**Hand-over note: walking spider kit for science clubs**

I visited an operator of after-school science clubs. Pupils of 12 and up would build a wooden eight-legged walking spider from a kit. The club then lends the built spiders out and pays for repairs itself. It wants 2,000 kits a year.

What they need:

- Switch it on and it walks straight ahead. No steering, remote control or programming.
- It stands by itself at any point of its step, running or switched off.
- At least 40 mm/s on fresh cells, on tables and smooth floors. Pencils and cables lie about, so the underside must clear the floor by 15 mm.
- The label will read: 6 V from household primary cells, 1.8 W at the motor when walking, 2 hours on a set.
- A built spider goes into a tray compartment of 280 x 150 x 140 mm (length, width, height) with its legs in any position. Staff carry full stacks of trays, so 300 g at most.
- Pupils will pick it up while it walks. They need a hold away from the legs.
- Blocked and left switched on, it must shut itself down. Rooms reach 40 °C.
- A worn motor must come out without taking the body apart, and a broken leg joint must be repairable with hand tools.
- Pupils have simple hand tools and do no soldering.
- EN 71-1 and EN 62115 apply.

They will pay 16 euros a kit ex works, cells included.

The maker is a small school-kit firm with one laser cutter, which takes sheet up to 6 mm. It has little bench labour, and the budget bears one simple outside mould.

---

## What the step asks for

To stand at any moment, each corner needs a foot down all the time. Eight legs make four pairs, with the two legs of a pair half a turn apart on one crank. Walking straight needs no separate control of the legs, so one motor can turn everything.

The load cases are the weight, 0.27 kg x 9.81 = 2.65 N; a blocked leg with the motor stalled; and a sideways knock on a foot.

## Choices that settle the layout

| Question | Taken | Also weighed | Why it loses |
|---|---|---|---|
| Leg drive | one gearmotor, cranks | two small servos a leg | 16 x 9 g = 144 g, nearly half the mass limit, plus a controller in a 16 euro kit |
| Linkage | Klann, four board pieces a leg | Jansen, six a leg | flatter foot path, but 16 more pieces to cut and pin |
| Leg pairs | one on each face of a double wall | both outside one plate | the second crank pin reaches over the first leg: lever about 11 mm instead of 1.9 |
| Joints | cut wooden pins | M3 screws and lock nuts | 48 at about 1 g take 270 g past 300 |
| Cells | four AAA, 46 g | four AA, about 92 g | 270 + 46 = 316 g |
| Battery box | ahead of the motor, level with the gears | under the bottom plate | floor clearance falls to about 10 mm |

## The leg and its path

The crank throw is 9 mm. The connecting link runs 33.5 mm to the elbow and 31 mm on to the knee. The rockers are 27 and 46 mm long. The foot sweeps about 34 mm and lifts about 18 mm.

The foot reaches 51.6 mm below the drive shaft at mid-stroke, but only about 46 mm where one leg hands over to the other. The body therefore bobs by about 6 mm. I accept that for the fewer pieces.

## Torque from cells to feet

The motor is a standard TT gearmotor, 1:120, with a double shaft. It has 3 ohm; cells and fuse add 1.4.

- Stall current: 6 / 4.4 = 1.36 A.
- Stall torque: (1.36 - 0.15) x 0.1 N m/A = 0.12 N m. At 1.1 V a cell it is 0.085.
- Need: 0.017 N m walking and 0.028 at the peak with waxed bearings, an estimate still to be tested.

The 1:48 version gives 0.12 x 48/120 = 0.048 N m fresh and 0.034 on tired cells, too close to the peak.

In each wall a 12-tooth pinion drives two 21-tooth crank gears. Walking speed at the motor is 92 x (1 - 0.017/0.12) = 79 rpm, so the cranks turn at 45 rpm. Two steps a turn give 2 x 34 x 45/60 = 51 mm/s.

At stall a tooth carries 0.12/0.012 = 10 N. On a tooth 3.3 mm thick at the base circle and 3 mm wide, with a lever of 3.3 mm, that is 6 MPa. MDF bends to about 23.

## Cranks that run in the walls

Each crank is a gear between two flanges, with a 30 mm disc at each end, all glued on a wooden key. The disc rims turn in 30.6 mm openings in the plates. The discs lie flush, so links pass over them, and no bearings are bought, which serves the price. The cost is friction on a large radius: rims, teeth and running holes must be waxed.

The plates stand 10.2 mm apart. Three boards at their thickest, 3.2 mm, take 9.6.

## Pins as the weak link

A stalled motor gives one crank 0.12 x 21/12 = 0.21 N m, or 23 N at 9 mm. With the crank arm in line with the link, the elbow takes at least 23 x 64.5/31 = 48 N. On a 3.1 x 3 mm tenon with a lever of 1.9 mm that is about 20 MPa. In other crank positions the load can rise until the pin breaks, at about 23 x 4.65/1.9 = 56 N. The link then sees only 12 MPa, so the pin goes first.

A sideways force on a foot acts 33.5 mm from the hip-knee line. Shared by two pins, 6 N or less breaks them. They are the cheapest pieces to replace.

## Pieces, materials, processes

Plywood would be tougher, but the price points to MDF. With 20 kinds of board piece at 2,000 kits a year, moulds are out of the question, so every board piece is a flat outline. Most glued slots are 3.25 mm, to take board from 2.8 to 3.2.

| Family | Material | Process | What it asks of the shape |
|---|---|---|---|
| Plates, deck, fin, cheeks, shelf, wall spacers | MDF 3 mm | laser | tabs, halvings, open slots |
| Gears, pinions, flanges, discs | MDF 3 mm | laser | module 2, thickness built up in layers |
| Links, rockers, legs, rocker spacers, pins | MDF 3 mm | laser | flat pins with square tenons |
| Crank keys | MDF 6 mm | laser | nearly square ends |
| Two drive shafts | ABS | injection moulding | fork open along the pull, no slides |
| Gearmotor, battery box, fuse, plug, screws, ties | - | bought | - |

The one mould goes to the drive shaft. It must grip the motor's 3.7 mm flats and run round in the plates, and 4,000 a year would be many turned and milled pieces for a firm with little labour.

## A body that lets the motor out

The deck's stepped tabs pass through all four plates, and the bottom plate is halved into their lower edges. Two cheeks clamp the gearbox. Their slots are open to the rear: with the screws slack and the shaft forks level, the motor slides out.

The fin's prongs go through the deck into the cheeks. Above the deck no part of a leg moves within 29 mm in front of it or behind it, and the gears turn between the side plates, so it is the handle.

## One loop of wire

Current runs from the cells through a resettable fuse, slide switch, plug and motor, and back. The fuse holds 0.5 A, or 0.41 A at 40 °C, and trips from 1 A. The maker solders the leads. Two ties hold them, and they cross no joint.

## Order of building

1. Motor between the cheeks; then shelf, deck and fin.
2. Cranks glued up and, once set, waxed; legs pinned together flat.
3. Inner plates with their cranks and inner legs.
4. On each side: drive shaft, inner wall, wall spacers, pinion, outer plate. The cranks are timed by whole teeth before the pinion goes in.
5. Bottom plate, outer legs, battery box, cells, lid, plug.

## Check against the brief

The model does not yet show the changes required below before release: it still has the fuse without the added cut-off, open gears and no added limit on the links' grip.

| Target | Verdict |
|---|---|
| 280 x 150 x 140 mm | met: 247 x 133 x 127 at the widest leg positions |
| 300 g | not yet shown: 270 g estimated with 3 mm board. About 165 g of that is board, which at 3.2 mm adds 165 x 0.2/3 = 11 g. The gear covers and the cut-off are not in it, and may add 300 - 281 = 19 g at most |
| Walks straight ahead | to be tested: both sides are geared to one motor shaft, but slipping feet may turn it |
| Stands at any point | met: every corner always has a foot in its ground stroke, and the weight lies between them; the feet differ by up to 6 mm in height, so it may rest on three |
| 40 mm/s, fresh cells | to be tested: 51 worked out; about 33 at 1.1 V a cell |
| 15 mm clearance | met: about 21 at the lowest, less some 2 of joint play |
| 6 V | met: 4 x 1.5 V in series |
| 1.8 W, 2 hours | to be tested: 5.6 V x 0.32 A = 1.8 W; 2 hours need about 0.6 Ah from AAA cells |
| Hold away from the legs | met: fin, 29 mm clear of their moving parts |
| Shuts down when blocked | missed on nearly flat cells: 4.4/4.4 = 1.0 A at 1.1 V a cell only just trips the fuse. Before release, a cut-off that also opens at the lower stall current of flat cells must join the fuse |
| 40 °C | to be tested: 0.32 A walking and 0.43 at the peak, against 0.41 held; if it trips on a walk, the fuse must hold more and leave the stall to the cut-off |
| Motor change | to be tested: rearward, body intact, but a dead motor's forks must first be turned level by hand through its gears; if they can't be, it needs another way to turn them |
| Leg joint repair | to be tested: a broken pin is soaked and driven out, or drilled out at a lower pivot |
| Built with hand tools, no soldering | to be tested with pupils |
| EN 71-1, EN 62115 | EN 71-1 missed while the gears lie open, see the last weak spot; the rest to be tested |
| 16 euros | not costed; served by MDF, cut pins, wooden crank bearings and a single mould. The kit must be priced with cells, gear covers and cut-off |
| 2,000 kits a year on one laser cutter | not shown: the cutting time of a kit's 132 board pieces has to be measured |

Weak spots I accept:

- The walls are glued shut, so a worn gear means breaking one open.
- Unwaxed, the spider may draw more than the fuse holds.
- Each pin has 0.4 mm of play in its hole.

Two I do not accept, the second since it can crush a child's finger:

- A blocked leg can snap a pin before the fuse trips, and so can a 6 N knock on a foot. The cut-off must open before a pin sees 56 N, or a slipping coupling must keep the load below that. Knocks in pupils' hands must be measured, and the tenons enlarged if such knocks break a pin.

- Gear teeth stand up to 3.75 mm below the plates and 1 mm out at their rounded ends, and the 10.2 mm gap between the plates is open at the top. These places and the crossing links need a finger check. Before release, the gears must be covered, with the upper pivot pins still within reach from behind, and the links' grip measured at stall and limited if it can hurt.

design.py (build123d, millimetres) builds the pieces and their assembly, and ends with product, the parts list, where each made piece names the folder of its shop programs. Its other words: bodies: what moves as one, the first standing still; joins: how the copies of a body hold; joints: a tree, each at 0 in the pose drawn; flexible: thin and springy; stops: copies that meet at the end of a range; loops: pins that close a linkage; couples: gears, screws, belts and cables; cables: drawn only; order: each copy with the way it comes from, and how far; show: about six seconds of the product at work; in_place: wound, tied or threaded where it sits; yearly: how many are made in a year; spec: the ratings, loads, sizes and flows of such a product; drives: what moves each axis; balances: it walks, flies, swims or balances. Part 1 of 2:

FILE: design.py
"""Wooden eight-legged walking spider kit: eight Klann legs on four cranks, turned by one gearmotor.

X is forward, Y is to the robot's left, Z is up. Places on the body are (x, z) from the drive shaft.
Board pieces are built flat, with the middle of the board at z = 0.
"""
from math import acos, atan2, ceil, cos, degrees, dist, floor, pi, radians, sin, tan

from build123d import *


# Board and fits
BOARD = 3  # the thinnest stock MDF
BOARD_TOL = 0.2  # MDF to 6 mm is sold this much over or under its thickness (EN 622-1)
THICKEST = BOARD + BOARD_TOL
FIT = 0.15  # a slot or square hole is this much over the cut width of the tab that is glued in it
BOARD_FIT = BOARD_TOL + 0.05  # and this much over the board's thickness
SLOT = BOARD + BOARD_FIT
SLOT_SHIFT = BOARD_TOL / 2  # of a slot, away from the face on which its board seats
PLAY = 0.3  # between pieces that must not meet
LEAD_IN = 0.5

# Klann linkage
CRANK_X = 33.5
CRANK_THROW = 9
UPPER_PIVOT = (37, 24.5)
LOWER_PIVOT = (65.5, -13)
PIN_TO_ELBOW = 33.5
ELBOW_TO_KNEE = 31
UPPER_ROCKER = 46
LOWER_ROCKER = 27
HIP_TO_KNEE = 49
LINK_W = 12.5
FOOT = (59, -33.5)  # from the knee, with the hip on -x
FOOT_R = 2.8
LEG_BACK = [(-8, 7.9), (14, -0.3)]  # where the arcs of the leg's outer edge meet
LEG_BELLY = [(-10, -4.5), (12, -10.6)]  # and those of its inner edge
HIP_SLOPES = (16, 9)  # of the outer and the inner edge where they leave the hip
FOOT_SLOPES = (-38, -31)  # and where they reach the foot

# Flat pins
TENON_W = SLOT - FIT
TENON_L = BOARD - BOARD_TOL  # never stands out of a link's back
PIVOT_TENON_L = 3 * BOARD
END_PLAY = 0.4  # of a link on its pin: it can tilt 3 degrees, and turns freely in the thickest board
NECK_W = 4.5
NECK_L = BOARD + END_PLAY
RUNNING_HOLE = 5.8  # 0.4 over the neck's diagonal
HEAD_W = 7
HEAD_H = 3
HEAD_EDGE = 1.6
LINK_GAP = 0.15  # behind each layer of links, within its end play

# Walls
HALF_WIDTH = 57  # to the outer plate's face
LEAST_GAP = 3 * THICKEST + END_PLAY  # between a wall's plates, round gear and flanges, with all five of the thickest board
GEAR_GAP = LEAST_GAP + BOARD_TOL
WALL = GEAR_GAP + 2 * BOARD
HALF_INSIDE = HALF_WIDTH - WALL
WALL_Y = HALF_WIDTH - WALL / 2
PLATE_OFFSET = (GEAR_GAP + BOARD) / 2  # from the middle of a wall to the middle of its plates
LOBE_R = 7.5  # round the upper pivot
GUARD_R = 22  # round the crank
PLATE_TOP = UPPER_PIVOT[1] + LOBE_R
PLATE_BOTTOM = LOWER_PIVOT[1] - LINK_W / 2
SPACER_W = 9  # wall spacer
SPACER_NOTCH = 3.5  # takes the pivot pin's tenon behind the thinnest board

# Deck
DECK_Z = 17  # to the middle of the board
TAB_X = 7.3
TAB_W = 7.3
TAB_ROOT_W = 9  # where it passes the inner plate
TONGUE_W = 28
DECK_W = 35
DECK_REAR = -30
DECK_FRONT = 71  # the bar that joins the two long ones
WINDOW_X = 23.5
BAR_W = 5.5

# Bottom plate
BOTTOM_Z = PLATE_BOTTOM + BOARD / 2
BOTTOM_ARM_W = 25
BOTTOM_NECK_W = 17  # in the halvings
BOTTOM_PROUD = 3.5
BOTTOM_BED = (-32, 35)  # rear and width under the motor
CORNER_R = 2

# Fin
FIN_W = 42
FIN_TOP = 72.5
FIN_ARCH_TOP = 38
PRONG_W = 8.5  # under the deck
PRONG_END = 8.5

# Motor cheeks
CHEEK_X = (-26, BOTTOM_ARM_W / 2)
CHEEK_TABS = (-19, 4)
CHEEK_TAB_W = 8
CHEEK_SHAFT_SLOT = 6
ARM_END, ARM_ROOT_H, ARM_END_H = 48, 13, 3.5  # the arm that reaches forward over the battery shelf

# Battery shelf
SHELF_Z = -7  # to the middle of the board
SHELF_X = (4, 64)
SHELF_W = 35
SHELF_SEAT = 7  # where its halvings meet those of the cheeks

# Cranks
DISC_D = 30
DISC_PLAY = 0.6  # wood in wood
FLANGE_D = 36
DRIFT_HOLE = 4  # through flanges and gear, behind each crank pin
KEY_W = 6  # square at its ends, so cut from 6 mm board
KEY_HOLE = KEY_W + BOARD_FIT
KEY_BODY_W = 7.5  # between its shoulders
KEY_TURN = 22.5  # from the line of the crank pins

# Gears: only the tips of the crank gears' teeth stand out of the walls
MODULE = 2  # the finest for laser-cut teeth
PRESSURE_ANGLE = 20
PINION_TEETH = 12
PINION_SHIFT = 0.3
GEAR_TEETH = 21
THINNING = 0.25  # of each tooth, for backlash

# Gearmotor: the standard yellow TT type, 1:120, with a 130 motor and a 5.4 x 3.7 double shaft
GEARBOX_X = (-25.8, 11.2)
GEARBOX_H = 22.4
GEARBOX_W = 18.8
GEARBOX_NOSE_R = 5
SLEEVE_END, SLEEVE_W = -37, 17.4
CAN_END, CAN_D, CAN_W = -47, 20, 15
CAP_END, CAP_BOSS_D, CAP_BOSS_L = -51.5, 10, 1.5
STRAP_H, STRAP_T, STRAP_START = 9, 0.8, -29
MOTOR_SHAFT_D, MOTOR_SHAFT_FLATS, MOTOR_SHAFT_L, MOTOR_FLAT_L = 5.4, 3.7, 37, 8
MOUNT_HOLES = [(-20.6, 8.75), (-20.6, -8.75)]
NUB_X, NUB_D, NUB_H = -11.2, 4, 2
TERMINAL_X, TERMINAL_Z, TERMINAL_W, TERMINAL_L, TERMINAL_T = -49.5, 6, 2, 5, 0.4
SCREW_D, SCREW_L, SCREW_HOLE = 3, 35, 3.4
WASHER_T = 0.5
CHEEK_Y = (GEARBOX_W + BOARD) / 2

# Green drive shaft
SHAFT_D = 8
SHAFT_FLATS = 6.2
SHAFT_HOLE = 8.4
SHAFT_FLOAT = 0.5  # each way, between the cheek and the inner plate
SHAFT_START = CHEEK_Y + BOARD / 2 + SHAFT_FLOAT
SHAFT_L = HALF_WIDTH - SHAFT_START
FORK_W = MOTOR_SHAFT_FLATS + FIT
FORK_LEAD_IN = 0.8  # on both flats, for a motor that is slid in from the side up to 0.5 off centre
FORK_DEPTH = MOTOR_SHAFT_L / 2 + 2 * SHAFT_FLOAT - SHAFT_START
HUB_D, HUB_L = 11, 7.5
COLLAR_D, COLLAR_L = 11, 2
COLLAR_END = HALF_INSIDE - SHAFT_FLOAT - SHAFT_START
POCKET_W, POCKET_WEB, POCKET_END_WALL = 3.4, 2, 2
DRAFT = 3

# Battery box for four IEC LR03 (AAA) cells, with its switch in the front end; its places are from the middle of its taped face
BOX = (63, 49, 14)
BOX_WALL = 1.3
BOX_X = CHEEK_X[1] + LEAD_IN + BOX[0] / 2
TAPE = (50, 24, 1)
BOX_Z = SHELF_Z - BOARD / 2 - TAPE[2]
CELL_D, CELL_L, CELL_PITCH, CELL_Z = 10.3, 44.3, 11.4, -8.3
CELL_YS = [(1.5 - k) * CELL_PITCH for k in range(4)]  # in series, from the plus contact to the minus contact
BED_D = CELL_D + 0.4
BAY_X = (-BOX[0] / 2 + BOX_WALL, 19.3)
CONTACT_T, CONTACT_H, PAD_H = 0.4, 6.5, 1
SPRING_H = BAY_X[1] - BAY_X[0] - CELL_L - PAD_H
SWITCH_AT = (BOX[0] / 2 - BOX_WALL, 0, -5)  # on the inside of the end wall
SWITCH_BODY, SWITCH_TRAVEL, KNOB = (4, 9, 4.5), 3, 3
LUG_X, LUG_Z, LUG_W = 27, -3.2, 2
LEAD_D = 1.2  # 26 AWG
LEAD_WAY_AT, LEAD_WAY = (-21.7, -2.3), (3, 2)  # both leads run back in the corner beside the last cell

# Battery lid: two hooks at the rear, one sunk screw at the front
LID_T = 1.5
LID_SLIDE = 1.5  # forward, to free the hooks
HOOK_W, HOOK_T, HOOK_H, RIB_W = 3, 1.1, 2.3, 1.2
LID_SCREW_AT = (23.7, 0)
WELL_D, WELL_WALL, WELL_DEPTH = 4.6, 1, 2

# Resettable fuse, soldered in the box between the plus contact and the switch
FUSE_D, FUSE_T, FUSE_PITCH, FUSE_LEG_D, FUSE_LEG_L = 7, 3, 5, 0.5, 5.5
FUSE_AT = (LUG_X, CELL_YS[0] - FUSE_PITCH / 2, LUG_Z - CONTACT_T - FUSE_LEG_L)

# Keyed JST PH plug and in-line socket between the motor's leads and the box's, on the bottom plate
SOCKET = (9, 7.4, 6)
PLUG = (6.9, 5.8, 4)
PLUG_DEPTH = 4.5
PLUG_GRIP = 0.05
PLUG_PITCH = 2
PLUG_KEY = (2, 0.5)
SOCKET_AT = (-11, -22, PLATE_BOTTOM + BOARD + SOCKET[2] / 2)  # the middle of its mouth, which faces the rear

# Cable ties
TIE_W, TIE_T, TIE_HEAD, TIE_HOLE = 2.5, 1, 4.5, 3.2
MOTOR_TIE_X = SLEEVE_END + 1.5
SOCKET_TIE_X = SOCKET_AT[0] + SOCKET[0] / 2

# Pose. Sides: -1 right, 1 left. Ends: 1 front, -1 rear. Faces of a wall: 1 outer, -1 inner.
CRANK_POSE = -22  # the right front crank's outer pin, up from +X
TIMING = {(-1, 1): 0, (-1, -1): -1, (1, 1): 7, (1, -1): -3}  # teeth by which each crank is turned on before its pinion goes in
SHAFT_POSE = -CRANK_POSE * GEAR_TEETH / PINION_TEETH + 360 / PINION_TEETH
CRANKS = list(TIMING)
LEGS = [(side, end, face) for side, end in CRANKS for face in (1, -1)]


def polar(radius, angle, centre=(0, 0)):
    return (centre[0] + radius * cos(radians(angle)), centre[1] + radius * sin(radians(angle)))


def heading(a, b):
    return degrees(atan2(b[1] - a[1], b[0] - a[0]))


def joint_between(a, from_a, b, from_b):
    """The point at these distances from a and b, to the left of the line from a to b."""
    span = dist(a, b)
    return polar(from_a, heading(a, b) + degrees(acos((from_a**2 + span**2 - from_b**2) / (2 * from_a * span))), a)


def crank_angle(side, end):
    return CRANK_POSE + (0 if end > 0 else 180) + TIMING[side, end] * 360 / GEAR_TEETH


def linkage(side, end, face, turn=0):
    """A leg's pivots and foot as (outward, up) from the drive shaft. The inner pin stands opposite the outer."""
    angle = crank_angle(side, end) + turn + (0 if face > 0 else 180)
    pin = polar(CRANK_THROW, angle if end > 0 else 180 - angle, (CRANK_X, 0))
    elbow = joint_between(pin, PIN_TO_ELBOW, LOWER_PIVOT, LOWER_ROCKER)
    knee = polar(ELBOW_TO_KNEE, heading(pin, elbow), elbow)
    hip = joint_between(UPPER_PIVOT, UPPER_ROCKER, knee, HIP_TO_KNEE)
    foot = polar(dist((0, 0), FOOT), heading(hip, knee) + heading((0, 0), FOOT), knee)
    return {"axis": (CRANK_X, 0), "pin": pin, "elbow": elbow, "knee": knee, "hip": hip, "foot": foot, "upper": UPPER_PIVOT, "lower": LOWER_PIVOT}


AXIS_Z = FOOT_R - min(linkage(*leg)["foot"][1] for leg in LEGS)  # the drive shaft over the floor


def board(outline, thickness=BOARD):
    """A piece cut from the board."""
    with BuildPart() as piece:
        extrude(outline.sketch, thickness / 2, both=True)
    return piece.part


def double_d(diameter, flats):
    """A round with two flats, which face +x and -x."""
    with BuildSketch() as section:
        Circle(diameter / 2)
        Rectangle(flats, diameter, mode=Mode.INTERSECT)
    return section.sketch


def involute_wheel(teeth, shift=0.0):
    """A spur wheel with a tooth on +x. Each flank is two arcs on the involute; the roots are fully round."""
    pitch_r = MODULE * teeth / 2
    base_r = pitch_r * cos(radians(PRESSURE_ANGLE))
    tip_r = pitch_r + MODULE * (1 + shift)
    root_r = pitch_r - MODULE * (1.25 - shift)
    thickness = MODULE * (pi / 2 + 2 * shift * tan(radians(PRESSURE_ANGLE))) - THINNING

    def involute(radius):
        pressure = acos(min(base_r / radius, 1))
        return tan(pressure) - pressure

    radii = [base_r + (tip_r - base_r) * (k / 4) ** 1.5 for k in range(5)]
    flank = [(r, degrees(thickness / (2 * pitch_r) + involute(pitch_r) - involute(r))) for r in radii]
    step = 360 / teeth
    with BuildSketch() as wheel:
        with BuildLine():
            for tooth in range(teeth):
                middle = tooth * step
                for way in (-1, 1):
                    points = [polar(r, middle + way * half) for r, half in flank]
                    ThreePointArc(points[:3])
                    ThreePointArc(points[2:])
                Line(polar(tip_r, middle - flank[-1][1]), polar(tip_r, middle + flank[-1][1]))
                ThreePointArc(polar(base_r, middle + flank[0][1]), polar(root_r, middle + step / 2), polar(base_r, middle + step - flank[0][1]))
        make_face()
    return wheel.sketch


# ---------------------------------------------------------------- body

def side_plate(slot_w):
    with BuildSketch() as outline:
        with Locations((0, PLATE_BOTTOM)):
            Rectangle(2 * UPPER_PIVOT[0], PLATE_TOP - PLATE_BOTTOM, align=(Align.CENTER, Align.MIN))
        with Locations((0, UPPER_PIVOT[1])):
            SlotCenterToCenter(2 * UPPER_PIVOT[0], 2 * LOBE_R)
        with Locations((0, LOWER_PIVOT[1])):
            SlotCenterToCenter(2 * LOWER_PIVOT[0], LINK_W)
        SlotCenterToCenter(2 * CRANK_X, 2 * GUARD_R)
        with Locations((0, PLATE_BOTTOM)):
            Rectangle(4 * LOWER_PIVOT[0], GUARD_R, align=(Align.CENTER, Align.MAX), mode=Mode.SUBTRACT)
            Rectangle(BOTTOM_NECK_W + FIT, 2 * BOARD, mode=Mode.SUBTRACT)  # halving for the bottom plate
        Circle(SHAFT_HOLE / 2, mode=Mode.SUBTRACT)
        with GridLocations(2 * CRANK_X, 0, 2, 1):
            Circle((DISC_D + DISC_PLAY) / 2, mode=Mode.SUBTRACT)
        with Locations(*[(end * x, z) for end in (1, -1) for x, z in (UPPER_PIVOT, LOWER_PIVOT)]):
            Rectangle(SLOT, SLOT, mode=Mode.SUBTRACT)
        with Locations(*[(end * TAB_X, DECK_Z + SLOT_SHIFT) for end in (1, -1)]):
            Rectangle(slot_w, SLOT, mode=Mode.SUBTRACT)
    return board(outline)


def make_outer_side_plate():
    return side_plate(TAB_W + FIT)


def make_inner_side_plate():
    return side_plate(TAB_ROOT_W + FIT)


def make_deck():
    """Each of the four plates seats by its inboard face on a step of the tabs."""
    with BuildSketch() as outline:
        with Locations((DECK_REAR, 0)):
            RectangleRounded(DECK_FRONT - DECK_REAR, DECK_W, CORNER_R, align=(Align.MIN, Align.CENTER))
        Rectangle(TONGUE_W, 2 * HALF_INSIDE)
        with GridLocations(2 * TAB_X, 0, 2, 1):
            Rectangle(TAB_ROOT_W, 2 * (HALF_WIDTH - BOARD))
            Rectangle(TAB_W, 2 * HALF_WIDTH)
        chamfer([v for v in outline.vertices() if abs(v.Y) > HALF_WIDTH - LEAD_IN], LEAD_IN)
        with Locations((WINDOW_X, 0)):
            Rectangle(DECK_FRONT - BAR_W - WINDOW_X, DECK_W - 2 * BAR_W, align=(Align.MIN, Align.CENTER), mode=Mode.SUBTRACT)
        with GridLocations(0, GEARBOX_W + PRONG_W + PLAY, 1, 2):
            Rectangle(SLOT, PRONG_W + FIT, mode=Mode.SUBTRACT)
    return board(outline)


def make_bottom_plate():
    """Halved into the lower edges of the four plates, which it locks; carries the motor cheeks."""
    rear, width = BOTTOM_BED
    with BuildSketch() as outline:
        RectangleRounded(BOTTOM_ARM_W, 2 * (HALF_WIDTH + BOTTOM_PROUD), CORNER_R)
        with Locations((rear, 0)):
            RectangleRounded(-rear, width, CORNER_R, align=(Align.MIN, Align.CENTER))
        with GridLocations(BOTTOM_ARM_W, 2 * (WALL_Y + SLOT_SHIFT), 2, 2):
            with GridLocations(0, 2 * PLATE_OFFSET, 1, 2):
                Rectangle(BOTTOM_ARM_W - BOTTOM_NECK_W, SLOT, mode=Mode.SUBTRACT)
        with Locations(*[(x, side * (CHEEK_Y + SLOT_SHIFT)) for x in CHEEK_TABS for side in (1, -1)]):
            Rectangle(CHEEK_TAB_W + FIT, SLOT + FIT, mode=Mode.SUBTRACT)  # wider, since the gearbox sets the cheeks apart
        with Locations((SOCKET_TIE_X, SOCKET_AT[1])):
            with GridLocations(0, SOCKET[1] + TIE_HOLE - TIE_T, 1, 2):
                Circle(TIE_HOLE / 2, mode=Mode.SUBTRACT)
    return board(outline)


def make_fin():
    """Its prongs are glued through the deck into the tops of both cheeks, so the robot can be lifted by it."""
    arch_w = GEARBOX_W + PLAY
    deck_top = DECK_Z + BOARD / 2
    with BuildSketch() as outline:
        with Locations((0, FIN_TOP - FIN_W / 2)):
            Circle(FIN_W / 2)
            Rectangle(FIN_W, FIN_TOP - FIN_W / 2 - deck_top, align=(Align.CENTER, Align.MAX))
        with Locations((0, deck_top)):
            Rectangle(arch_w + 2 * PRONG_W, deck_top - PRONG_END, align=(Align.CENTER, Align.MAX))
        with Locations((0, FIN_ARCH_TOP - arch_w / 2)):
            Circle(arch_w / 2, mode=Mode.SUBTRACT)
            Rectangle(arch_w, FIN_ARCH_TOP, align=(Align.CENTER, Align.MAX), mode=Mode.SUBTRACT)
        chamfer(outline.vertices().group_by(Axis.Y)[0], LEAD_IN)
    return board(outline)


def make_motor_cheek():
    """Mates with the TT gearmotor's side: two M3 screws 17.5 apart, the nub and the shaft.

    Their slots are open to the rear: with the screws slack and the forks level, the motor slides out of the built robot"""
    top, foot, shelf_top = DECK_Z - BOARD / 2, PLATE_BOTTOM + BOARD, SHELF_Z + BOARD / 2
    with BuildSketch() as outline:
        with Locations((CHEEK_X[0], foot)):
            Rectangle(CHEEK_X[1] - CHEEK_X[0], top - foot, align=Align.MIN)
        with Locations(*[(x, BOTTOM_Z) for x in CHEEK_TABS]):
            Rectangle(CHEEK_TAB_W, BOARD)
        chamfer(outline.vertices().group_by(Axis.Y)[0], LEAD_IN)
        Polygon((CHEEK_X[1], shelf_top), (ARM_END, shelf_top), (ARM_END, shelf_top + ARM_END_H), (CHEEK_X[1], shelf_top + ARM_ROOT_H), align=None)
        with Locations((SHELF_SEAT, shelf_top)):
            Rectangle(ARM_END, SLOT, align=(Align.MIN, Align.MAX), mode=Mode.SUBTRACT)  # halving for the shelf
        with Locations((0, top)):
            Rectangle(SLOT, 2 * (top - PRONG_END + PLAY), mode=Mode.SUBTRACT)  # for the fin's prong
        for (x, z), width in [((0, 0), CHEEK_SHAFT_SLOT), *[(hole, SCREW_HOLE) for hole in MOUNT_HOLES]]:
            with Locations((x, z)):
                Circle(width / 2, mode=Mode.SUBTRACT)
                Rectangle(x - CHEEK_X[0], width, align=(Align.MAX, Align.CENTER), mode=Mode.SUBTRACT)
        chamfer([v for v in outline.vertices().group_by(Axis.X)[0] if foot + LEAD_IN < v.Y < top - LEAD_IN], LEAD_IN)
    return board(outline)


def make_battery_shelf():
    """Halved into the front of both cheeks and glued under their arms. It holds the battery box level with the gears,
    higher than the feet lift, with the switch ahead of the deck and the lid open to below"""
    rear, front = SHELF_X
    with BuildSketch() as outline:
        with Locations((rear, 0)):
            RectangleRounded(front - rear, SHELF_W, CORNER_R, align=(Align.MIN, Align.CENTER))
        for x, width in ((SHELF_SEAT, GEARBOX_W + 2 * SLOT + FIT), (GEARBOX_X[1] + LEAD_IN, GEARBOX_W)):  # round the cheeks, and round the gearbox's nose
            with Locations((x, 0)):
                Rectangle(x, width, align=(Align.MAX, Align.CENTER), mode=Mode.SUBTRACT)
    return board(outline)


def make_wall_spacer():
    """Stands on edge between a wall's plates and is glued on the tenons of both lower pivot pins"""
    with BuildSketch() as outline:
        Rectangle(LEAST_GAP, SPACER_W)
        with GridLocations(LEAST_GAP, 0, 2, 1):
            Rectangle(2 * SPACER_NOTCH, SLOT, mode=Mode.SUBTRACT)
    return board(outline)


# ---------------------------------------------------------------- drive

def make_pinion():
    """One of the three glued layers of a wall's pinion, which is keyed on the shaft's flats and shut in by the plates"""
    teeth, bore = involute_wheel(PINION_TEETH, PINION_SHIFT), double_d(SHAFT_D + FIT, SHAFT_FLATS + FIT)
    with BuildSketch() as outline:
        add(teeth)
        add(bore, mode=Mode.SUBTRACT)
    return board(outline)


def crank_openings():
    """For the key's body, and for a drift that reaches each crank pin through the empty square hole of the other disc."""
    with BuildSketch() as openings:
        Rectangle(KEY_BODY_W + FIT, KEY_HOLE, rotation=KEY_TURN)
        with GridLocations(2 * CRANK_THROW, 0, 2, 1):
            Circle(DRIFT_HOLE / 2)
    return openings.sketch


def make_crank_gear():
    teeth, openings = involute_wheel(GEAR_TEETH), crank_openings()
    with BuildSketch() as outline:
        add(teeth)
        add(openings, mode=Mode.SUBTRACT)
    return board(outline)


def make_crank_flange():
    """Is pushed up to the gear, and keeps the crank between the plates"""
    openings = crank_openings()
    with BuildSketch() as outline:
        Circle(FLANGE_D / 2)
        add(openings, mode=Mode.SUBTRACT)
    return board(outline)


def make_crank_disc():
    """Its waxed rim is the crank's journal. The star takes the key's square end in steps of 45 degrees."""
    with BuildSketch() as outline:
        Circle(DISC_D / 2)
        for turn in (KEY_TURN, -KEY_TURN):
            Rectangle(KEY_HOLE, KEY_HOLE, rotation=turn, mode=Mode.SUBTRACT)
        with GridLocations(2 * CRANK_THROW, 0, 2, 1):
            Rectangle(SLOT, SLOT, mode=Mode.SUBTRACT)
    return board(outline)


def make_crank_key():
    """Its body carries the gear and both flanges. The discs seat on its shoulders, and so lie flush with the plates in thick board and thin."""
    with BuildSketch() as outline:
        Rectangle(GEAR_GAP + 2 * TENON_L, KEY_HOLE - FIT)
        chamfer(outline.vertices(), LEAD_IN)
        Rectangle(GEAR_GAP, KEY_BODY_W)
    return board(outline, KEY_W)


def make_drive_shaft():
    """Moulded along X from its fork, flats up and down, and cored from both flats to an even wall.

    The fork takes the 3.7 flats of the TT gearmotor's shaft, which slide out sideways. Hub and collar keep it between cheek and wall."""
    radius, slope = SHAFT_D / 2, tan(radians(3 * DRAFT))
    collar_start = COLLAR_END - COLLAR_L
    lean = (COLLAR_D / 2 - radius) * slope
    with BuildPart() as shaft:
        with BuildSketch():
            Polygon((0, 0), (0, HUB_D / 2), (HUB_L, HUB_D / 2), (HUB_L + HUB_D / 2 - radius, radius),
                    (collar_start - lean, radius), (collar_start, COLLAR_D / 2), (COLLAR_END - lean, COLLAR_D / 2), (COLLAR_END, radius),
                    (SHAFT_L - LEAD_IN, radius), (SHAFT_L, radius - LEAD_IN), (SHAFT_L, 0), align=None)
        revolve(axis=Axis.X)
        Box(2 * SHAFT_L, 2 * COLLAR_D, SHAFT_FLATS, mode=Mode.INTERSECT)
        for way in (1, -1):
            with BuildSketch(Plane((0, 0, way * SHAFT_FLATS / 2), (1, 0, 0), (0, 0, way))):
                start, stop = FORK_DEPTH + FORK_LEAD_IN + POCKET_END_WALL, SHAFT_L - POCKET_END_WALL
                with Locations(((start + stop) / 2, 0)):
                    SlotOverall(stop - start, POCKET_W)
            extrude(amount=-(SHAFT_FLATS - POCKET_WEB) / 2, taper=DRAFT, mode=Mode.SUBTRACT)
            fillet(shaft.faces(Select.LAST).filter_by(Plane.XY).sort_by(lambda face: abs(face.center().Z))[0].edges(), POCKET_WEB / 3)
        with BuildSketch():
            RectangleRounded(2 * FORK_DEPTH, FORK_W, SHAFT_FLOAT)
        extrude(amount=SHAFT_FLATS, both=True, mode=Mode.SUBTRACT)
        chamfer(shaft.edges().filter_by(Axis.Z).group_by(Axis.X)[0], LEAD_IN)
        for way in (1, -1):
            with BuildSketch(Plane((0, 0, way * SHAFT_FLATS / 2), (1, 0, 0), (0, 0, way))):
                RectangleRounded(2 * (FORK_DEPTH + FORK_LEAD_IN), FORK_W + 2 * FORK_LEAD_IN, SHAFT_FLOAT + FORK_LEAD_IN)
            extrude(amount=-FORK_LEAD_IN, taper=45, mode=Mode.SUBTRACT)
    return shaft.part


# ---------------------------------------------------------------- legs

def link(length, running, square):
    """A round-ended bar from the origin along +x, with running holes and square holes for tenons."""
    with BuildSketch() as outline:
        with Locations((length / 2, 0)):
            SlotCenterToCenter(length, LINK_W)
        for x in running:
            with Locations((x, 0)):
                Circle(RUNNING_HOLE / 2, mode=Mode.SUBTRACT)
        for x in square:
            with Locations((x, 0)):
                Rectangle(SLOT, SLOT, mode=Mode.SUBTRACT)
    return board(outline)


def make_connecting_link():
    length = PIN_TO_ELBOW + ELBOW_TO_KNEE
    return link(length, running=[0], square=[PIN_TO_ELBOW, length])


def make_upper_rocker():
    return link(UPPER_ROCKER, running=[0], square=[UPPER_ROCKER])


def make_lower_rocker():
    return link(LOWER_ROCKER, running=[0, LOWER_ROCKER], square=[])


def make_rocker_spacer():
    """Glued on the plate, it sets the lower rocker one board out and carries the pivot pin up to its shoulder"""
    with BuildSketch() as outline:
        Circle(LINK_W / 2)
        Rectangle(SLOT, SLOT, mode=Mode.SUBTRACT)
    return board(outline)


def make_leg():
    """Each edge is three tangent arcs from the hip's round to the foot's; the knee is the origin."""
    hip = (-HIP_TO_KNEE, 0)
    with BuildSketch() as outline:
        with BuildLine():
            starts, ends = [], []
            for way, bends, at_hip, at_foot in zip((1, -1), (LEG_BACK, LEG_BELLY), HIP_SLOPES, FOOT_SLOPES):
                starts.append(polar(LINK_W / 2, at_hip + way * 90, hip))
                ends.append(polar(FOOT_R, at_foot + way * 90, FOOT))
                point, direction = starts[-1], polar(1, at_hip)
                for target in (*bends, ends[-1]):
                    arc = TangentArc(point, target, tangent=direction)
                    point, direction = target, arc % 1
            ThreePointArc(starts[0], polar(LINK_W / 2, 180, hip), starts[1])
            ThreePointArc(ends[0], polar(FOOT_R, FOOT_SLOPES[0], FOOT), ends[1])
        make_face()
        with Locations(hip, (0, 0)):
            Circle(RUNNING_HOLE / 2, mode=Mode.SUBTRACT)
    return board(outline)


def flat_pin(tenon):
    """Square tenon on -x, shoulder at the origin, then the neck that a link turns on, and a domed head.

    The glue goes into the square hole, so that the tenon wipes the surplus away from the neck.
    A broken pin is soaked and driven out from behind, or at a lower pivot drilled out, and a spare is glued in."""
    with BuildSketch() as outline:
        with BuildLine():
            half = [(NECK_L + HEAD_EDGE, HEAD_W / 2), (NECK_L, HEAD_W / 2), (NECK_L, NECK_W / 2), (0, NECK_W / 2), (0, TENON_W / 2),
                    (LEAD_IN - tenon, TENON_W / 2), (-tenon, (TENON_W - LEAD_IN) / 2)]
            Polyline(*half, *[(x, -y) for x, y in reversed(half)])
            ThreePointArc(half[0], (NECK_L + HEAD_H, 0), (NECK_L + HEAD_EDGE, -HEAD_W / 2))
        make_face()
    return board(outline)


def make_joint_pin():
    return flat_pin(TENON_L)


def make_pivot_pin():
    """Its tenon passes the rocker spacer and the plate, and ends in the wall spacer."""
    return flat_pin(PIVOT_TENON_L)


# ---------------------------------------------------------------- bought: gearmotor, about its output shaft, which lies along Y

def along_motor(diameter, width, start, stop):
    """A length of the motor's section: round, with flats to both sides."""
    section = double_d(diameter, width)
    with BuildPart() as length:
        with BuildSketch(Plane.YZ.offset(start)):
            add(section)
        extrude(amount=stop - start)
    return length.part


def make_gearbox():
    rear, nose = GEARBOX_X
    sleeve, seat = along_motor(GEARBOX_H, SLEEVE_W, SLEEVE_END, rear), along_motor(CAN_D, CAN_W, SLEEVE_END, rear)
    with BuildPart() as case:
        with BuildSketch(Plane.XZ) as side:
            with Locations((rear, 0)):
                Rectangle(nose - rear, GEARBOX_H, align=(Align.MIN, Align.CENTER))
            fillet(side.vertices().group_by(Axis.X)[-1], GEARBOX_NOSE_R)
            Circle(MOTOR_SHAFT_D / 2 + 0.05, mode=Mode.SUBTRACT)
            with Locations(*MOUNT_HOLES):
                Circle(SCREW_D / 2 + 0.1, mode=Mode.SUBTRACT)
        extrude(amount=GEARBOX_W / 2, both=True)
        with BuildSketch(Plane.XZ):  # eye on the nose
            with Locations((nose + 2.5, 0)):
                Rectangle(5, 5)
                Circle(1.4, mode=Mode.SUBTRACT)
        extrude(amount=1.3, both=True)
        with BuildSketch(Plane.XZ.offset(GEARBOX_W / 2)):
            with Locations((NUB_X, 0)):
                Circle(NUB_D / 2)
        extrude(amount=NUB_H)
        add(sleeve)
        add(seat, mode=Mode.SUBTRACT)
    return case.part


def make_gearbox_shaft():
    with BuildPart() as shaft:
        Cylinder(MOTOR_SHAFT_D / 2, MOTOR_SHAFT_L)
        with Locations(*[(x * (MOTOR_SHAFT_FLATS + MOTOR_SHAFT_D) / 2, 0, z * MOTOR_SHAFT_L / 2) for x in (1, -1) for z in (1, -1)]):
            Box(MOTOR_SHAFT_D, MOTOR_SHAFT_D, 2 * MOTOR_FLAT_L, mode=Mode.SUBTRACT)
    return shaft.part


def make_motor_can():
    return along_motor(CAN_D, CAN_W, CAN_END, GEARBOX_X[0])


def make_motor_end_cap():
    body = along_motor(CAN_D, CAN_W, CAP_END, CAN_END)
    with BuildPart() as cap:
        add(body)
        with BuildSketch(Plane.YZ.offset(CAP_END)):
            Circle(CAP_BOSS_D / 2)
        extrude(amount=-CAP_BOSS_L)
    return cap.part


def make_motor_strap():
    tail = CAP_END - CAP_BOSS_L
    with BuildPart() as strap:
        with BuildSketch() as plan:
            with Locations((STRAP_START, 0)):
                Rectangle(STRAP_START - tail + STRAP_T, SLEEVE_W + 2 * STRAP_T, align=(Align.MAX, Align.CENTER))
                Rectangle(STRAP_START - tail, SLEEVE_W, align=(Align.MAX, Align.CENTER), mode=Mode.SUBTRACT)
            fillet(plan.vertices().group_by(Axis.X)[0], 2 * STRAP_T)
        extrude(amount=STRAP_H / 2, both=True)
    return strap.part


def make_motor_terminal():
    with BuildPart() as terminal:
        Box(TERMINAL_T, TERMINAL_L, TERMINAL_W, align=(Align.CENTER, Align.MAX, Align.CENTER))
    return terminal.part


def make_capacitor():
    with BuildPart() as capacitor:
        Cylinder(2, 2, rotation=(90, 0, 0))
        fillet(capacitor.edges().filter_by(GeomType.CIRCLE), 0.7)
        Cylinder(0.25, 2 * TERMINAL_Z - TERMINAL_W)
    return capacitor.part


# ---------------------------------------------------------------- bought: battery box

def lead_y(pole):
    """Where a lead runs in the box's corner. Pole: -1 plus, 1 minus."""
    return LEAD_WAY_AT[0] + pole * LEAD_WAY[0] / 4


def make_battery_box():
    length, width, height = BOX
    hanging = (Align.CENTER, Align.CENTER, Align.MAX)
    with BuildPart() as box:
        Box(length, width, height, align=hanging)
        fillet(box.edges().filter_by(Axis.Z), BOX_WALL)
        with BuildSketch(Plane.YZ.offset(BAY_X[0])):  # beds of the cells, and the leads' corner
            with Locations(*[(y, CELL_Z) for y in CELL_YS]):
                Circle(BED_D / 2)
            with Locations((0, CELL_Z + CONTACT_H / 2)):
                Rectangle(2 * CELL_YS[0], height, align=(Align.CENTER, Align.MAX))
            with Locations((0, CELL_Z)):
                Rectangle(2 * CELL_YS[0] + BED_D, height, align=(Align.CENTER, Align.MAX))
            with Locations(LEAD_WAY_AT):
                Rectangle(LEAD_WAY[0], height, align=(Align.CENTER, Align.MAX))
        extrude(amount=BAY_X[1] - BAY_X[0], mode=Mode.SUBTRACT)
        with BuildSketch(Plane.XY.offset(-BOX_WALL)):  # the bay of switch and fuse, with the boss for the lid's screw
            with Locations((BAY_X[1] + BOX_WALL, 0)):
                Rectangle(length / 2 - BAY_X[1] - 2 * BOX_WALL, width - 2 * BOX_WALL, align=(Align.MIN, Align.CENTER))
            with Locations(LID_SCREW_AT):
                Circle(2.4, mode=Mode.SUBTRACT)
        extrude(amount=-height, mode=Mode.SUBTRACT)
        with Locations((*LID_SCREW_AT, -height)):
            Cylinder(WELL_D / 2 + WELL_WALL + 0.1, 2 * WELL_DEPTH, mode=Mode.SUBTRACT)
            Cylinder(0.85, 18, mode=Mode.SUBTRACT)
        with Locations(*[(BAY_X[1], y, LUG_Z - CONTACT_T / 2) for y in (CELL_YS[0], CELL_YS[-1])]):  # ways for the contacts' lugs
            Box(3 * BOX_WALL, LUG_W, CONTACT_T, mode=Mode.SUBTRACT)
        with BuildSketch(Plane.YZ.offset(-length / 2)):
            with Locations(LEAD_WAY_AT):
                Rectangle(*LEAD_WAY)
        extrude(amount=length / 2 + BAY_X[1] + BOX_WALL, mode=Mode.SUBTRACT)
        with Locations(*[(BAY_X[0], side * CELL_PITCH, HOOK_H - HOOK_T / 2 - height) for side in (1, -1)]):  # windows for the lid's hooks
            Box(3 * BOX_WALL, HOOK_W + 0.2, HOOK_T + 0.2, mode=Mode.SUBTRACT)
        with Locations(SWITCH_AT):
            Box(3 * BOX_WALL, KNOB + SWITCH_TRAVEL, KNOB + 0.2, mode=Mode.SUBTRACT)
    return box.part


def make_battery_lid():
    """Ribbed between the cells. It slides back until its hooks lie in the end wall, and the screw keeps it there."""
    with BuildPart() as lid:
        with BuildSketch():
            RectangleRounded(BOX[0], BOX[1], BOX_WALL)
        extrude(amount=-LID_T)
        with Locations(*[(BAY_X[0], side * CELL_PITCH, HOOK_H) for side in (1, -1)]):
            Box(BAY_X[1] - BAY_X[0] - 2 * LID_SLIDE, RIB_W, HOOK_H, align=(Align.MIN, Align.CENTER, Align.MAX))
            Box(LID_T, HOOK_W, HOOK_H, align=(Align.MIN, Align.CENTER, Align.MAX))
            Box(BOX_WALL, HOOK_W, HOOK_T, align=(Align.MAX, Align.CENTER, Align.MAX))
        with Locations((*LID_SCREW_AT, 0)):
            Cylinder(WELL_D / 2 + WELL_WALL, WELL_DEPTH, align=(Align.CENTER, Align.CENTER, Align.MIN))
        with Locations(Plane((*LID_SCREW_AT, -LID_T), z_dir=(0, 0, -1))):
            CounterBoreHole(1.2, WELL_D / 2, WELL_DEPTH)
    return lid.part


def contact(wall, way, pads, springs, lug):
    cells = pads + springs
    with BuildPart() as strip:
        with BuildSketch(Plane.YZ.offset(wall)):
            with Locations((sum(cells) / len(cells), CELL_Z)):
                Rectangle(max(cells) - min(cells) + CONTACT_H, CONTACT_H)
            if lug:
                with Locations((cells[0], LUG_Z)):
                    Rectangle(LUG_W, LUG_Z - CELL_Z, align=(Align.CENTER, Align.MAX))
        extrude(amount=way * CONTACT_T)
        for y in cells:
            with BuildSketch(Plane.YZ.offset(wall + way * CONTACT_T)):
                with Locations((y, CELL_Z)):
                    Circle(2 if y in pads else 3)
                    if y in springs:
                        Circle(2.4, mode=Mode.SUBTRACT)
            extrude(amount=way * ((PAD_H if y in pads else SPRING_H) - CONTACT_T))
        for x0, y0, x1, y1 in lug:
            with Locations((x0, y0, LUG_Z)):
                Box(x1 - x0, y1 - y0, CONTACT_T, align=(Align.MIN, Align.MIN, Align.MAX))
    return strip.part


def make_bridge_contact():
    return contact(0, 1, pads=[-CELL_PITCH / 2], springs=[CELL_PITCH / 2], lug=[])


def make_plus_contact():
    y = CELL_YS[0]
    to_fuse = (BAY_X[1], y - LUG_W / 2, LUG_X + LUG_W / 2, y + LUG_W / 2)
    return contact(BAY_X[1], -1, pads=[y], springs=[], lug=[to_fuse])


def make_minus_contact():
    y, x = CELL_YS[-1], LUG_X - 2 * LUG_W
    through_wall = (BAY_X[1], y - LUG_W / 2, x + LUG_W / 2, y + LUG_W / 2)
    to_lead = (x - LUG_W / 2, lead_y(1) - LEAD_D / 2, x + LUG_W / 2, y)
    return contact(BAY_X[1], -1, pads=[], springs=[y], lug=[through_wall, to_lead])


def make_switch():
    """With one lug to the fuse and one to the plus lead."""
    inward = (Align.MAX, Align.CENTER, Align.CENTER)
    with BuildPart() as switch:
        with Locations(SWITCH_AT):
            Box(*SWITCH_BODY, align=inward)
            Box(1.6, KNOB + SWITCH_TRAVEL + 2, KNOB + 0.2, align=inward, mode=Mode.SUBTRACT)
        for reach, side in ((FUSE_AT[1] - FUSE_PITCH / 2 + LUG_W / 2, Align.MIN), (LEAD_D / 2 - lead_y(-1), Align.MAX)):
            with Locations((LUG_X, 0, LUG_Z)):
                Box(LUG_W, reach, CONTACT_T, align=(Align.CENTER, side, Align.MAX))
    return switch.part


def make_switch_slider():
    with BuildPart() as slider:
        Box(1.5, KNOB + 2, KNOB, align=(Align.MAX, Align.CENTER, Align.CENTER))
        Box(BOX_WALL + KNOB, KNOB, KNOB, align=(Align.MIN, Align.CENTER, Align.CENTER))
    return slider.part


def make_mounting_tape():
    with BuildPart() as tape:
        Box(*TAPE, align=(Align.CENTER, Align.CENTER, Align.MIN))
    return tape.part


def make_cell():
    with BuildPart() as cell:
        Cylinder(CELL_D / 2, CELL_L - 1.2, align=(Align.CENTER, Align.CENTER, Align.MIN))
        chamfer(cell.edges().filter_by(GeomType.CIRCLE), 0.4)
        Cylinder(1.85, CELL_L, align=(Align.CENTER, Align.CENTER, Align.MIN))
    return cell.part


# ---------------------------------------------------------------- bought: wiring

def plug_body(width):
    """From the socket's mouth; the rib on top is its key."""
    with BuildPart() as plug:
        with BuildSketch(Plane.YZ.offset(PLUG_DEPTH)):
            Rectangle(width, PLUG[2])
            with Locations((0, PLUG[2] / 2)):
                Rectangle(*PLUG_KEY, align=(Align.CENTER, Align.MIN))
        extrude(amount=-PLUG[0])
    return plug.part


def make_motor_plug():
    return plug_body(PLUG[1])


def make_battery_socket():
    mouth = plug_body(PLUG[1] - PLUG_GRIP)
    with BuildPart() as socket:
        Box(*SOCKET, align=(Align.MIN, Align.CENTER, Align.CENTER))
        add(mouth, mode=Mode.SUBTRACT)
    return socket.part


def make_fuse():
    """Hangs by its legs in the closed bay, clear of the walls and of fingers, since it is hot while it has tripped."""
    with BuildPart() as fuse:
        Cylinder(FUSE_D / 2, FUSE_T, rotation=(0, 90, 0))
        fillet(fuse.edges().filter_by(GeomType.CIRCLE), FUSE_T / 6)
        with BuildSketch():
            with GridLocations(0, FUSE_PITCH, 1, 2):
                Circle(FUSE_LEG_D / 2)
        extrude(amount=FUSE_LEG_L)
        with Locations(*[(0, side * FUSE_PITCH / 2, FUSE_LEG_L) for side in (1, -1)]):  # the legs' ends, bent over in their solder
            Box(LUG_W, 2 * FUSE_LEG_D, FUSE_LEG_D, align=(Align.CENTER, Align.CENTER, Align.MAX))
    return fuse.part


def cable_tie(bundle, head_y):
    """Drawn tight round a section in the YZ plane, with its tail cut off."""
    with BuildPart() as tie:
        with BuildSketch(Plane.YZ):
            add(bundle.sketch)
            offset(amount=TIE_T)
            add(bundle.sketch, mode=Mode.SUBTRACT)
        extrude(amount=TIE_W / 2, both=True)
        with Locations((0, head_y, 0)):
            Box(TIE_HEAD, TIE_HEAD - TIE_T, TIE_HEAD, align=(Align.CENTER, Align.MIN if head_y > 0 else Align.MAX, Align.CENTER))
    return tie.part


def make_motor_tie():
    """Holds both leads against the motor, so that no pull reaches its solder tabs."""
    strap_face = SLEEVE_W / 2 + STRAP_T
    with BuildSketch() as bundle:
        Circle(GEARBOX_H / 2)
        with Locations((strap_face, 0)):
            Rectangle(2 * strap_face + LEAD_D, GEARBOX_H, align=(Align.MAX, Align.CENTER), mode=Mode.INTERSECT)
    return cable_tie(bundle, strap_face)


def make_socket_tie():
    """Holds the socket on the bottom plate, so that no pull reaches the box."""
    with BuildSketch() as bundle:
        with Locations((0, SOCKET[2] / 2)):
            Rectangle(SOCKET[1], SOCKET[2] + BOARD, align=(Align.CENTER, Align.MAX))
    return cable_tie(bundle, -SOCKET[1] / 2)


# ---------------------------------------------------------------- bought: fasteners

def make_motor_screw():
    """A socket head, since only a hex key has room between the cheek and the wall."""
    with BuildPart() as screw:
        Cylinder(2.75, SCREW_D, align=(Align.CENTER, Align.CENTER, Align.MIN))
        chamfer(screw.edges().group_by(Axis.Z)[-1], 0.3)
        with BuildSketch(Plane.XY.offset(SCREW_D)):
            RegularPolygon(1.25, 6, major_radius=False)
        extrude(amount=-SCREW_D / 2, mode=Mode.SUBTRACT)
        Cylinder(SCREW_D / 2, SCREW_L, align=(Align.CENTER, Align.CENTER, Align.MAX))
    return screw.part


def make_lid_screw():
    diameter, length, head_d, head_h = 2.2, 6.5, 4.2, 1.8
    with BuildPart() as screw:
        Cylinder(head_d / 2, head_h, align=(Align.CENTER, Align.CENTER, Align.MIN))
        fillet(screw.edges().group_by(Axis.Z)[-1], head_h / 2)
        with Locations((0, 0, head_h)):
            for turn in (0, 90):
                Box(head_d / 2, diameter / 4, head_h, rotation=(0, 0, turn), mode=Mode.SUBTRACT)
        Cylinder(diameter / 2, length, align=(Align.CENTER, Align.CENTER, Align.MAX))
    return screw.part


def make_washer():
    with BuildPart() as washer:
        with BuildSketch():
            Circle(3.5)
            Circle(1.6, mode=Mode.SUBTRACT)
        extrude(amount=WASHER_T)
    return washer.part


def make_nut():
    with BuildPart() as nut:
        with BuildSketch():
            RegularPolygon(2.75, 6, major_radius=False)
        extrude(amount=2.4)
        Cylinder(2.6, 4, align=(Align.CENTER, Align.CENTER, Align.MIN))  # the crown with the nylon ring
        Hole(SCREW_D / 2)
    return nut.part


# ---------------------------------------------------------------- places

FIRST_LAYER = LINK_GAP + BOARD / 2  # from a wall's face to the middle of the connecting links and upper rockers
SECOND_LAYER = FIRST_LAYER + BOARD + LINK_GAP  # and of the legs and lower rockers


def on_body(x, y, z):
    return (x, y, AXIS_Z + z)


def on_box(x, y, z):
    return on_body(BOX_X + x, y, BOX_Z + z)


def upright(x, y, z, angle=0, end=1):
    """A flat piece stood parallel to the walls and turned up by the angle; turned over for the rear end."""
    forward, up = polar(1, angle)
    return Plane(on_body(end * x, y, z), (end * forward, 0, up), (0, -end, 0)).location


def crosswise(x, y, z, way, angle=0, end=1):
    """A flat piece with its x across the body, and its board at the angle to level."""
    forward, up = polar(1, angle + 90)
    return Plane(on_body(end * x, y, z), (0, way, 0), (end * forward, 0, up)).location


def facing(point, direction):
    return Plane(point, z_dir=direction).location


def leg_y(leg, out):
    side, _, face = leg
    return side * (WALL_Y + face * (WALL / 2 + out))


def leg_point(leg, pivot, out):
    x, z = linkage(*leg)[pivot]
    return on_body(leg[1] * x, leg_y(leg, out), z)


def link_place(leg, pivot, a, b, out):
    """At this pivot of the leg, with +x along the line from pivot a to pivot b."""
    points = linkage(*leg)
    x, z = points[pivot]
    return upright(x, leg_y(leg, out), z, heading(points[a], points[b]), leg[1])


def pin_place(leg, pivot):
    """A square tenon goes in flat or on edge."""
    side, end, face = leg
    points = linkage(*leg)
    on_edge_in_front = 90 if end > 0 else 0
    link_face, link_angle = FIRST_LAYER + BOARD / 2, heading(points["pin"], points["knee"])
    shoulder, angle = {
        "pin": (0, heading(points["axis"], points["pin"])),
        "upper": (0, 90 - on_edge_in_front),
        "lower": (BOARD, on_edge_in_front),
        "elbow": (link_face, link_angle + 90),
        "knee": (link_face, link_angle),
        "hip": (link_face, heading(points["upper"], points["hip"]) + on_edge_in_front),
    }[pivot]
    x, z = points[pivot]
    return crosswise(x, leg_y(leg, shoulder), z, side * face, angle, end)


def crank_place(side, end, out):
    """So far outward from the gear."""
    return upright(end * CRANK_X, side * (WALL_Y + out), 0, crank_angle(side, end))


def key_place(side, end):
    return crosswise(end * CRANK_X, side * WALL_Y, 0, side, crank_angle(side, end) + KEY_TURN)

SIDES = (-1, 1)
JOINT_PINS = ("pin", "upper", "elbow", "knee", "hip")

if __name__ == "__main__":
    outer_plate, inner_plate, cheek, wall_spacer = make_outer_side_plate(), make_inner_side_plate(), make_motor_cheek(), make_wall_spacer()
    shaft, pinion, gear, flange, disc, key = make_drive_shaft(), make_pinion(), make_crank_gear(), make_crank_flange(), make_crank_disc(), make_crank_key()
    connecting_link, upper_rocker, lower_rocker, curved_leg = make_connecting_link(), make_upper_rocker(), make_lower_rocker(), make_leg()
    rocker_spacer, joint_pin, pivot_pin = make_rocker_spacer(), make_joint_pin(), make_pivot_pin()
    terminal, screw, washer, nut, cell = make_motor_terminal(), make_motor_screw(), make_washer(), make_nut(), make_cell()
    bridge = make_bridge_contact()
    motor, box = Location(on_body(0, 0, 0)), Location(on_box(0, 0, 0))
    cheek_face = CHEEK_Y + BOARD / 2
    assembly = Compound(children=[
        *[upright(0, side * (WALL_Y + PLATE_OFFSET), 0) * outer_plate for side in SIDES],  # Outer side plate
        *[upright(0, side * (WALL_Y - PLATE_OFFSET), 0) * inner_plate for side in SIDES],  # Inner side plate
        Location(on_body(0, 0, DECK_Z)) * make_deck(),  # Deck-1
        Location(on_body(0, 0, BOTTOM_Z)) * make_bottom_plate(),  # Bottom plate-1
        crosswise(0, 0, 0, 1, -90) * make_fin(),  # Fin-1
        *[upright(0, side * CHEEK_Y, 0) * cheek for side in SIDES],  # Motor cheek
        Location(on_body(0, 0, SHELF_Z)) * make_battery_shelf(),  # Battery shelf-1
        *[crosswise(LOWER_PIVOT[0], side * WALL_Y, LOWER_PIVOT[1], side, 0, end) * wall_spacer for side, end in CRANKS],  # Wall spacer
        *[crosswise(0, side * SHAFT_START, 0, side, SHAFT_POSE - 90) * shaft for side in SIDES],  # Drive shaft
        *[upright(0, side * (WALL_Y + layer * BOARD), 0, SHAFT_POSE) * pinion for side in SIDES for layer in (-1, 0, 1)],  # Pinion
        *[crank_place(*crank, 0) * gear for crank in CRANKS],  # Crank gear
        *[crank_place(side, end, face * BOARD) * flange for side, end, face in LEGS],  # Crank flange
        *[crank_place(side, end, face * PLATE_OFFSET) * disc for side, end, face in LEGS],  # Crank disc
        *[key_place(*crank) * key for crank in CRANKS],  # Crank key
        *[link_place(leg, "pin", "pin", "knee", FIRST_LAYER) * connecting_link for leg in LEGS],  # Connecting link
        *[link_place(leg, "upper", "upper", "hip", FIRST_LAYER) * upper_rocker for leg in LEGS],  # Upper rocker
        *[upright(LOWER_PIVOT[0], leg_y(leg, BOARD / 2), LOWER_PIVOT[1], 0, leg[1]) * rocker_spacer for leg in LEGS],  # Rocker spacer
        *[link_place(leg, "lower", "lower", "elbow", SECOND_LAYER) * lower_rocker for leg in LEGS],  # Lower rocker
        *[link_place(leg, "knee", "hip", "knee", SECOND_LAYER) * curved_leg for leg in LEGS],  # Leg
        *[pin_place(leg, pivot) * joint_pin for leg in LEGS for pivot in JOINT_PINS],  # Joint pin
        *[pin_place(leg, "lower") * pivot_pin for leg in LEGS],  # Pivot pin
        motor * make_gearbox(),  # Gearbox-1
        upright(0, 0, 0, SHAFT_POSE - 90) * make_gearbox_shaft(),  # Gearbox shaft-1
        motor * make_motor_can(),  # Motor can-1
        motor * make_motor_end_cap(),  # Motor end cap-1
        motor * make_motor_strap(),  # Motor strap-1
        *[motor * Pos(TERMINAL_X, -CAN_W / 2, way * TERMINAL_Z) * terminal for way in (-1, 1)],  # Motor terminal
        motor * Pos(TERMINAL_X, -CAN_W / 2 - TERMINAL_L + 1, 0) * make_capacitor(),  # Capacitor-1
        *[facing(on_body(x, -cheek_face - WASHER_T, z), (0, -1, 0)) * screw for x, z in MOUNT_HOLES],  # Motor screw
        *[facing(on_body(x, side * cheek_face, z), (0, side, 0)) * washer for side in SIDES for x, z in MOUNT_HOLES],  # Washer
        *[facing(on_body(x, cheek_face + WASHER_T, z), (0, 1, 0)) * nut for x, z in MOUNT_HOLES],  # Nut
        Location(on_body(SHELF_X[1] - TAPE[0] / 2, 0, BOX_Z)) * make_mounting_tape(),  # Mounting tape-1
        box * make_battery_box(),  # Battery box-1
        *[box * Pos(BAY_X[k % 2], (1 - k) * CELL_PITCH, CELL_Z) * Rot(0, 180 * k, 0) * Pos(0, 0, -CELL_Z) * bridge for k in range(3)],  # Bridge contact
        box * make_plus_contact(),  # Plus contact-1
        box * make_minus_contact(),  # Minus contact-1
        box * make_switch(),  # Switch-1
        box * Pos(SWITCH_AT) * Pos(0, -SWITCH_TRAVEL / 2, 0) * make_switch_slider(),  # Switch slider-1
        *[facing(on_box(BAY_X[k % 2] + (-1) ** k * SPRING_H, y, CELL_Z), ((-1) ** k, 0, 0)) * cell for k, y in enumerate(CELL_YS)],  # Cell
        box * Pos(0, 0, -BOX[2]) * make_battery_lid(),  # Battery lid-1
        facing(on_box(*LID_SCREW_AT, WELL_DEPTH - BOX[2] - LID_T), (0, 0, -1)) * make_lid_screw(),  # Lid screw-1
        box * Pos(FUSE_AT) * make_fuse(),  # Fuse-1
        Location(on_body(*SOCKET_AT)) * make_battery_socket(),  # Battery socket-1
        Location(on_body(*SOCKET_AT)) * make_motor_plug(),  # Motor plug-1
        Location(on_body(SOCKET_TIE_X, *SOCKET_AT[1:])) * make_socket_tie(),  # Socket tie-1
        motor * Pos(MOTOR_TIE_X, 0, 0) * make_motor_tie(),  # Motor tie-1
    ])


# ---------------------------------------------------------------- product

ACROSS = [0, 1, 0]
GEARMOTOR = "TT DC gear motor 1:120, 3 to 6 V, double shaft, 95 rpm and 0.18 N m stall at 6 V"
BATTERY_BOX = "battery box 4 x AAA, 6 V, with slide switch 3 A, spring contacts and 26 AWG leads"
BOARD_PIECES = ["Outer side plate", "Inner side plate", "Deck", "Bottom plate", "Fin", "Motor cheek", "Battery shelf", "Wall spacer", "Pinion", "Crank gear",
                "Crank flange", "Crank disc", "Crank key", "Connecting link", "Upper rocker", "Lower rocker", "Rocker spacer", "Leg", "Joint pin", "Pivot pin"]
MOTOR_UNIT = ["Gearbox-1", "Gearbox shaft-1", "Motor can-1", "Motor end cap-1", "Motor strap-1", "Motor terminal-1", "Motor terminal-2"]
BOX_UNIT = ["Battery box-1", "Bridge contact-1", "Bridge contact-2", "Bridge contact-3", "Plus contact-1", "Minus contact-1", "Switch-1", "Switch slider-1"]


def title(side, end=None, face=None):
    return " ".join([{-1: "right", 1: "left"}[side], {1: "front", -1: "rear", None: ""}[end], {1: "outer", -1: "inner", None: ""}[face]]).strip()


def of_leg(piece, leg):
    return f"{piece}-{LEGS.index(leg) + 1}"


def of_side(piece, side):
    return f"{piece}-{SIDES.index(side) + 1}"


def of_crank(piece, crank):
    return f"{piece}-{CRANKS.index(crank) + 1}"


def pin_of(leg, pivot):
    return f"Joint pin-{len(JOINT_PINS) * LEGS.index(leg) + JOINT_PINS.index(pivot) + 1}"


def pinions(side):
    return [f"Pinion-{3 * SIDES.index(side) + k}" for k in (1, 2, 3)]


def swings(leg):
    """How far each rocking joint swings from the pose in one turn of its crank; the linkage turns it back, not a stop"""
    def angles(turn):
        p = linkage(*leg, turn)
        return {"knee": heading(p["hip"], p["knee"]) - heading(p["pin"], p["knee"]),
                "upper": heading(p["upper"], p["hip"]), "lower": heading(p["lower"], p["elbow"])}

    cycle = [angles(turn) for turn in range(0, 360, 3)]
    moves = {pivot: [leg[1] * (posed - step[pivot]) for step in cycle] for pivot, posed in cycle[0].items()}
    return {pivot: {"range": [floor(min(move) - 0.1), ceil(max(move) + 0.1)]} for pivot, move in moves.items()}


def put(copies, way=None, travel=20):
    return {"put": list(copies), **({"from": way, "travel": travel} if way else {})}


def leg_group(leg):
    """A leg is pinned together flat, off the robot, where the glue can be wiped off the backs of its links."""
    side, _, face = leg
    way = [0, side * face, 0]
    return {"group": f"{title(*leg)} leg", "steps": [
        put([of_leg(piece, leg) for piece in ("Connecting link", "Upper rocker", "Rocker spacer")]),
        put([of_leg("Leg", leg)], way),
        put([pin_of(leg, "knee"), pin_of(leg, "hip")], way),
        put([of_leg("Lower rocker", leg)], way),
        put([pin_of(leg, "elbow"), of_leg("Pivot pin", leg)], way),
    ]}


def leg_steps(side, face):
    """The two legs on this face of a wall: the pivot pin locates each, then its other two pins go in."""
    legs, way = [(side, end, face) for end in (1, -1)], [0, side * face, 0]
    return [*[put([f"@{title(*leg)} leg"], way) for leg in legs], put([pin_of(leg, pivot) for leg in legs for pivot in ("pin", "upper")], way)]


def inner_wall_group(side):
    """Lies flat on its cranks' outer discs, so that the bench takes the push on the crank pins. Flanges and links then keep the cranks in the plate."""
    return {"group": f"{title(side)} inner wall", "steps": [
        put([of_side("Inner side plate", side)]),
        *[put([f"@{title(side, end)} crank"], [0, side, 0]) for end in (1, -1)],
        *leg_steps(side, -1),
    ]}


def wall_steps(side):
    """With the body on its other side. The cranks are timed before the pinion goes in."""
    way = [0, side, 0]
    return [put([of_side("Drive shaft", side)], way, 25), put([f"@{title(side)} inner wall"], way, 35),
            put([of_crank("Wall spacer", (side, end)) for end in (1, -1)], way), *[put([layer], way) for layer in pinions(side)],
            put([of_side("Outer side plate", side)], way)]


# Forks and pinions are keyed on flats with a little play, and count as one body with the motor's shaft
bodies = {"frame": [], "drive": ["Gearbox shaft-1", "Drive shaft-1", "Drive shaft-2", *pinions(-1), *pinions(1)], "switch": ["Switch slider-1"]}
joints = [
    {"name": "drive", "type": "hinge", "on": "frame", "moves": "drive", "at": on_body(0, 0, 0), "axis": ACROSS},
    {"name": "switch", "type": "slide", "on": "frame", "moves": "switch", "at": on_box(*SWITCH_AT), "axis": ACROSS, "range": [0, SWITCH_TRAVEL],
     "holds_by": ["Switch slider-1", "Switch-1"]},
]
# Disc rims, the plates' round openings, all teeth and all running holes must be rubbed with the kit's paraffin wax before they go
# together, each crank once its glue has set. Square holes, tenons and other faces that take glue stay bare
# Wood is joined to wood with PVA: cut slots and the board's thickness stray too far for a dry press fit
joins = [["Fin-1", "Deck-1", "glue"], ["Capacitor-1", "Motor terminal-1", "solder"], ["Capacitor-1", "Motor terminal-2", "solder"],
         ["Fuse-1", "Plus contact-1", "solder"], ["Fuse-1", "Switch-1", "solder"],
         ["Mounting tape-1", "Battery shelf-1", "glue"], ["Battery box-1", "Mounting tape-1", "glue"],  # the tape's own adhesive
         ["Motor plug-1", "Battery socket-1", "press"],  # held by its contacts and friction lock, and pulled by hand
         ["Motor tie-1", "Gearbox-1", "tie"], *[["Socket tie-1", held, "tie"] for held in ("Bottom plate-1", "Battery socket-1")]]
loops, couples, crank_groups = [], [], []

for side in SIDES:
    joins += [[of_side(plate, side), cross, "glue"] for plate in ("Outer side plate", "Inner side plate", "Motor cheek") for cross in ("Deck-1", "Bottom plate-1")]
    joins += [[of_side("Motor cheek", side), cross, "glue"] for cross in ("Fin-1", "Battery shelf-1")]
    joins += [[layer, pinions(side)[1], "glue"] for layer in pinions(side)[::2]]
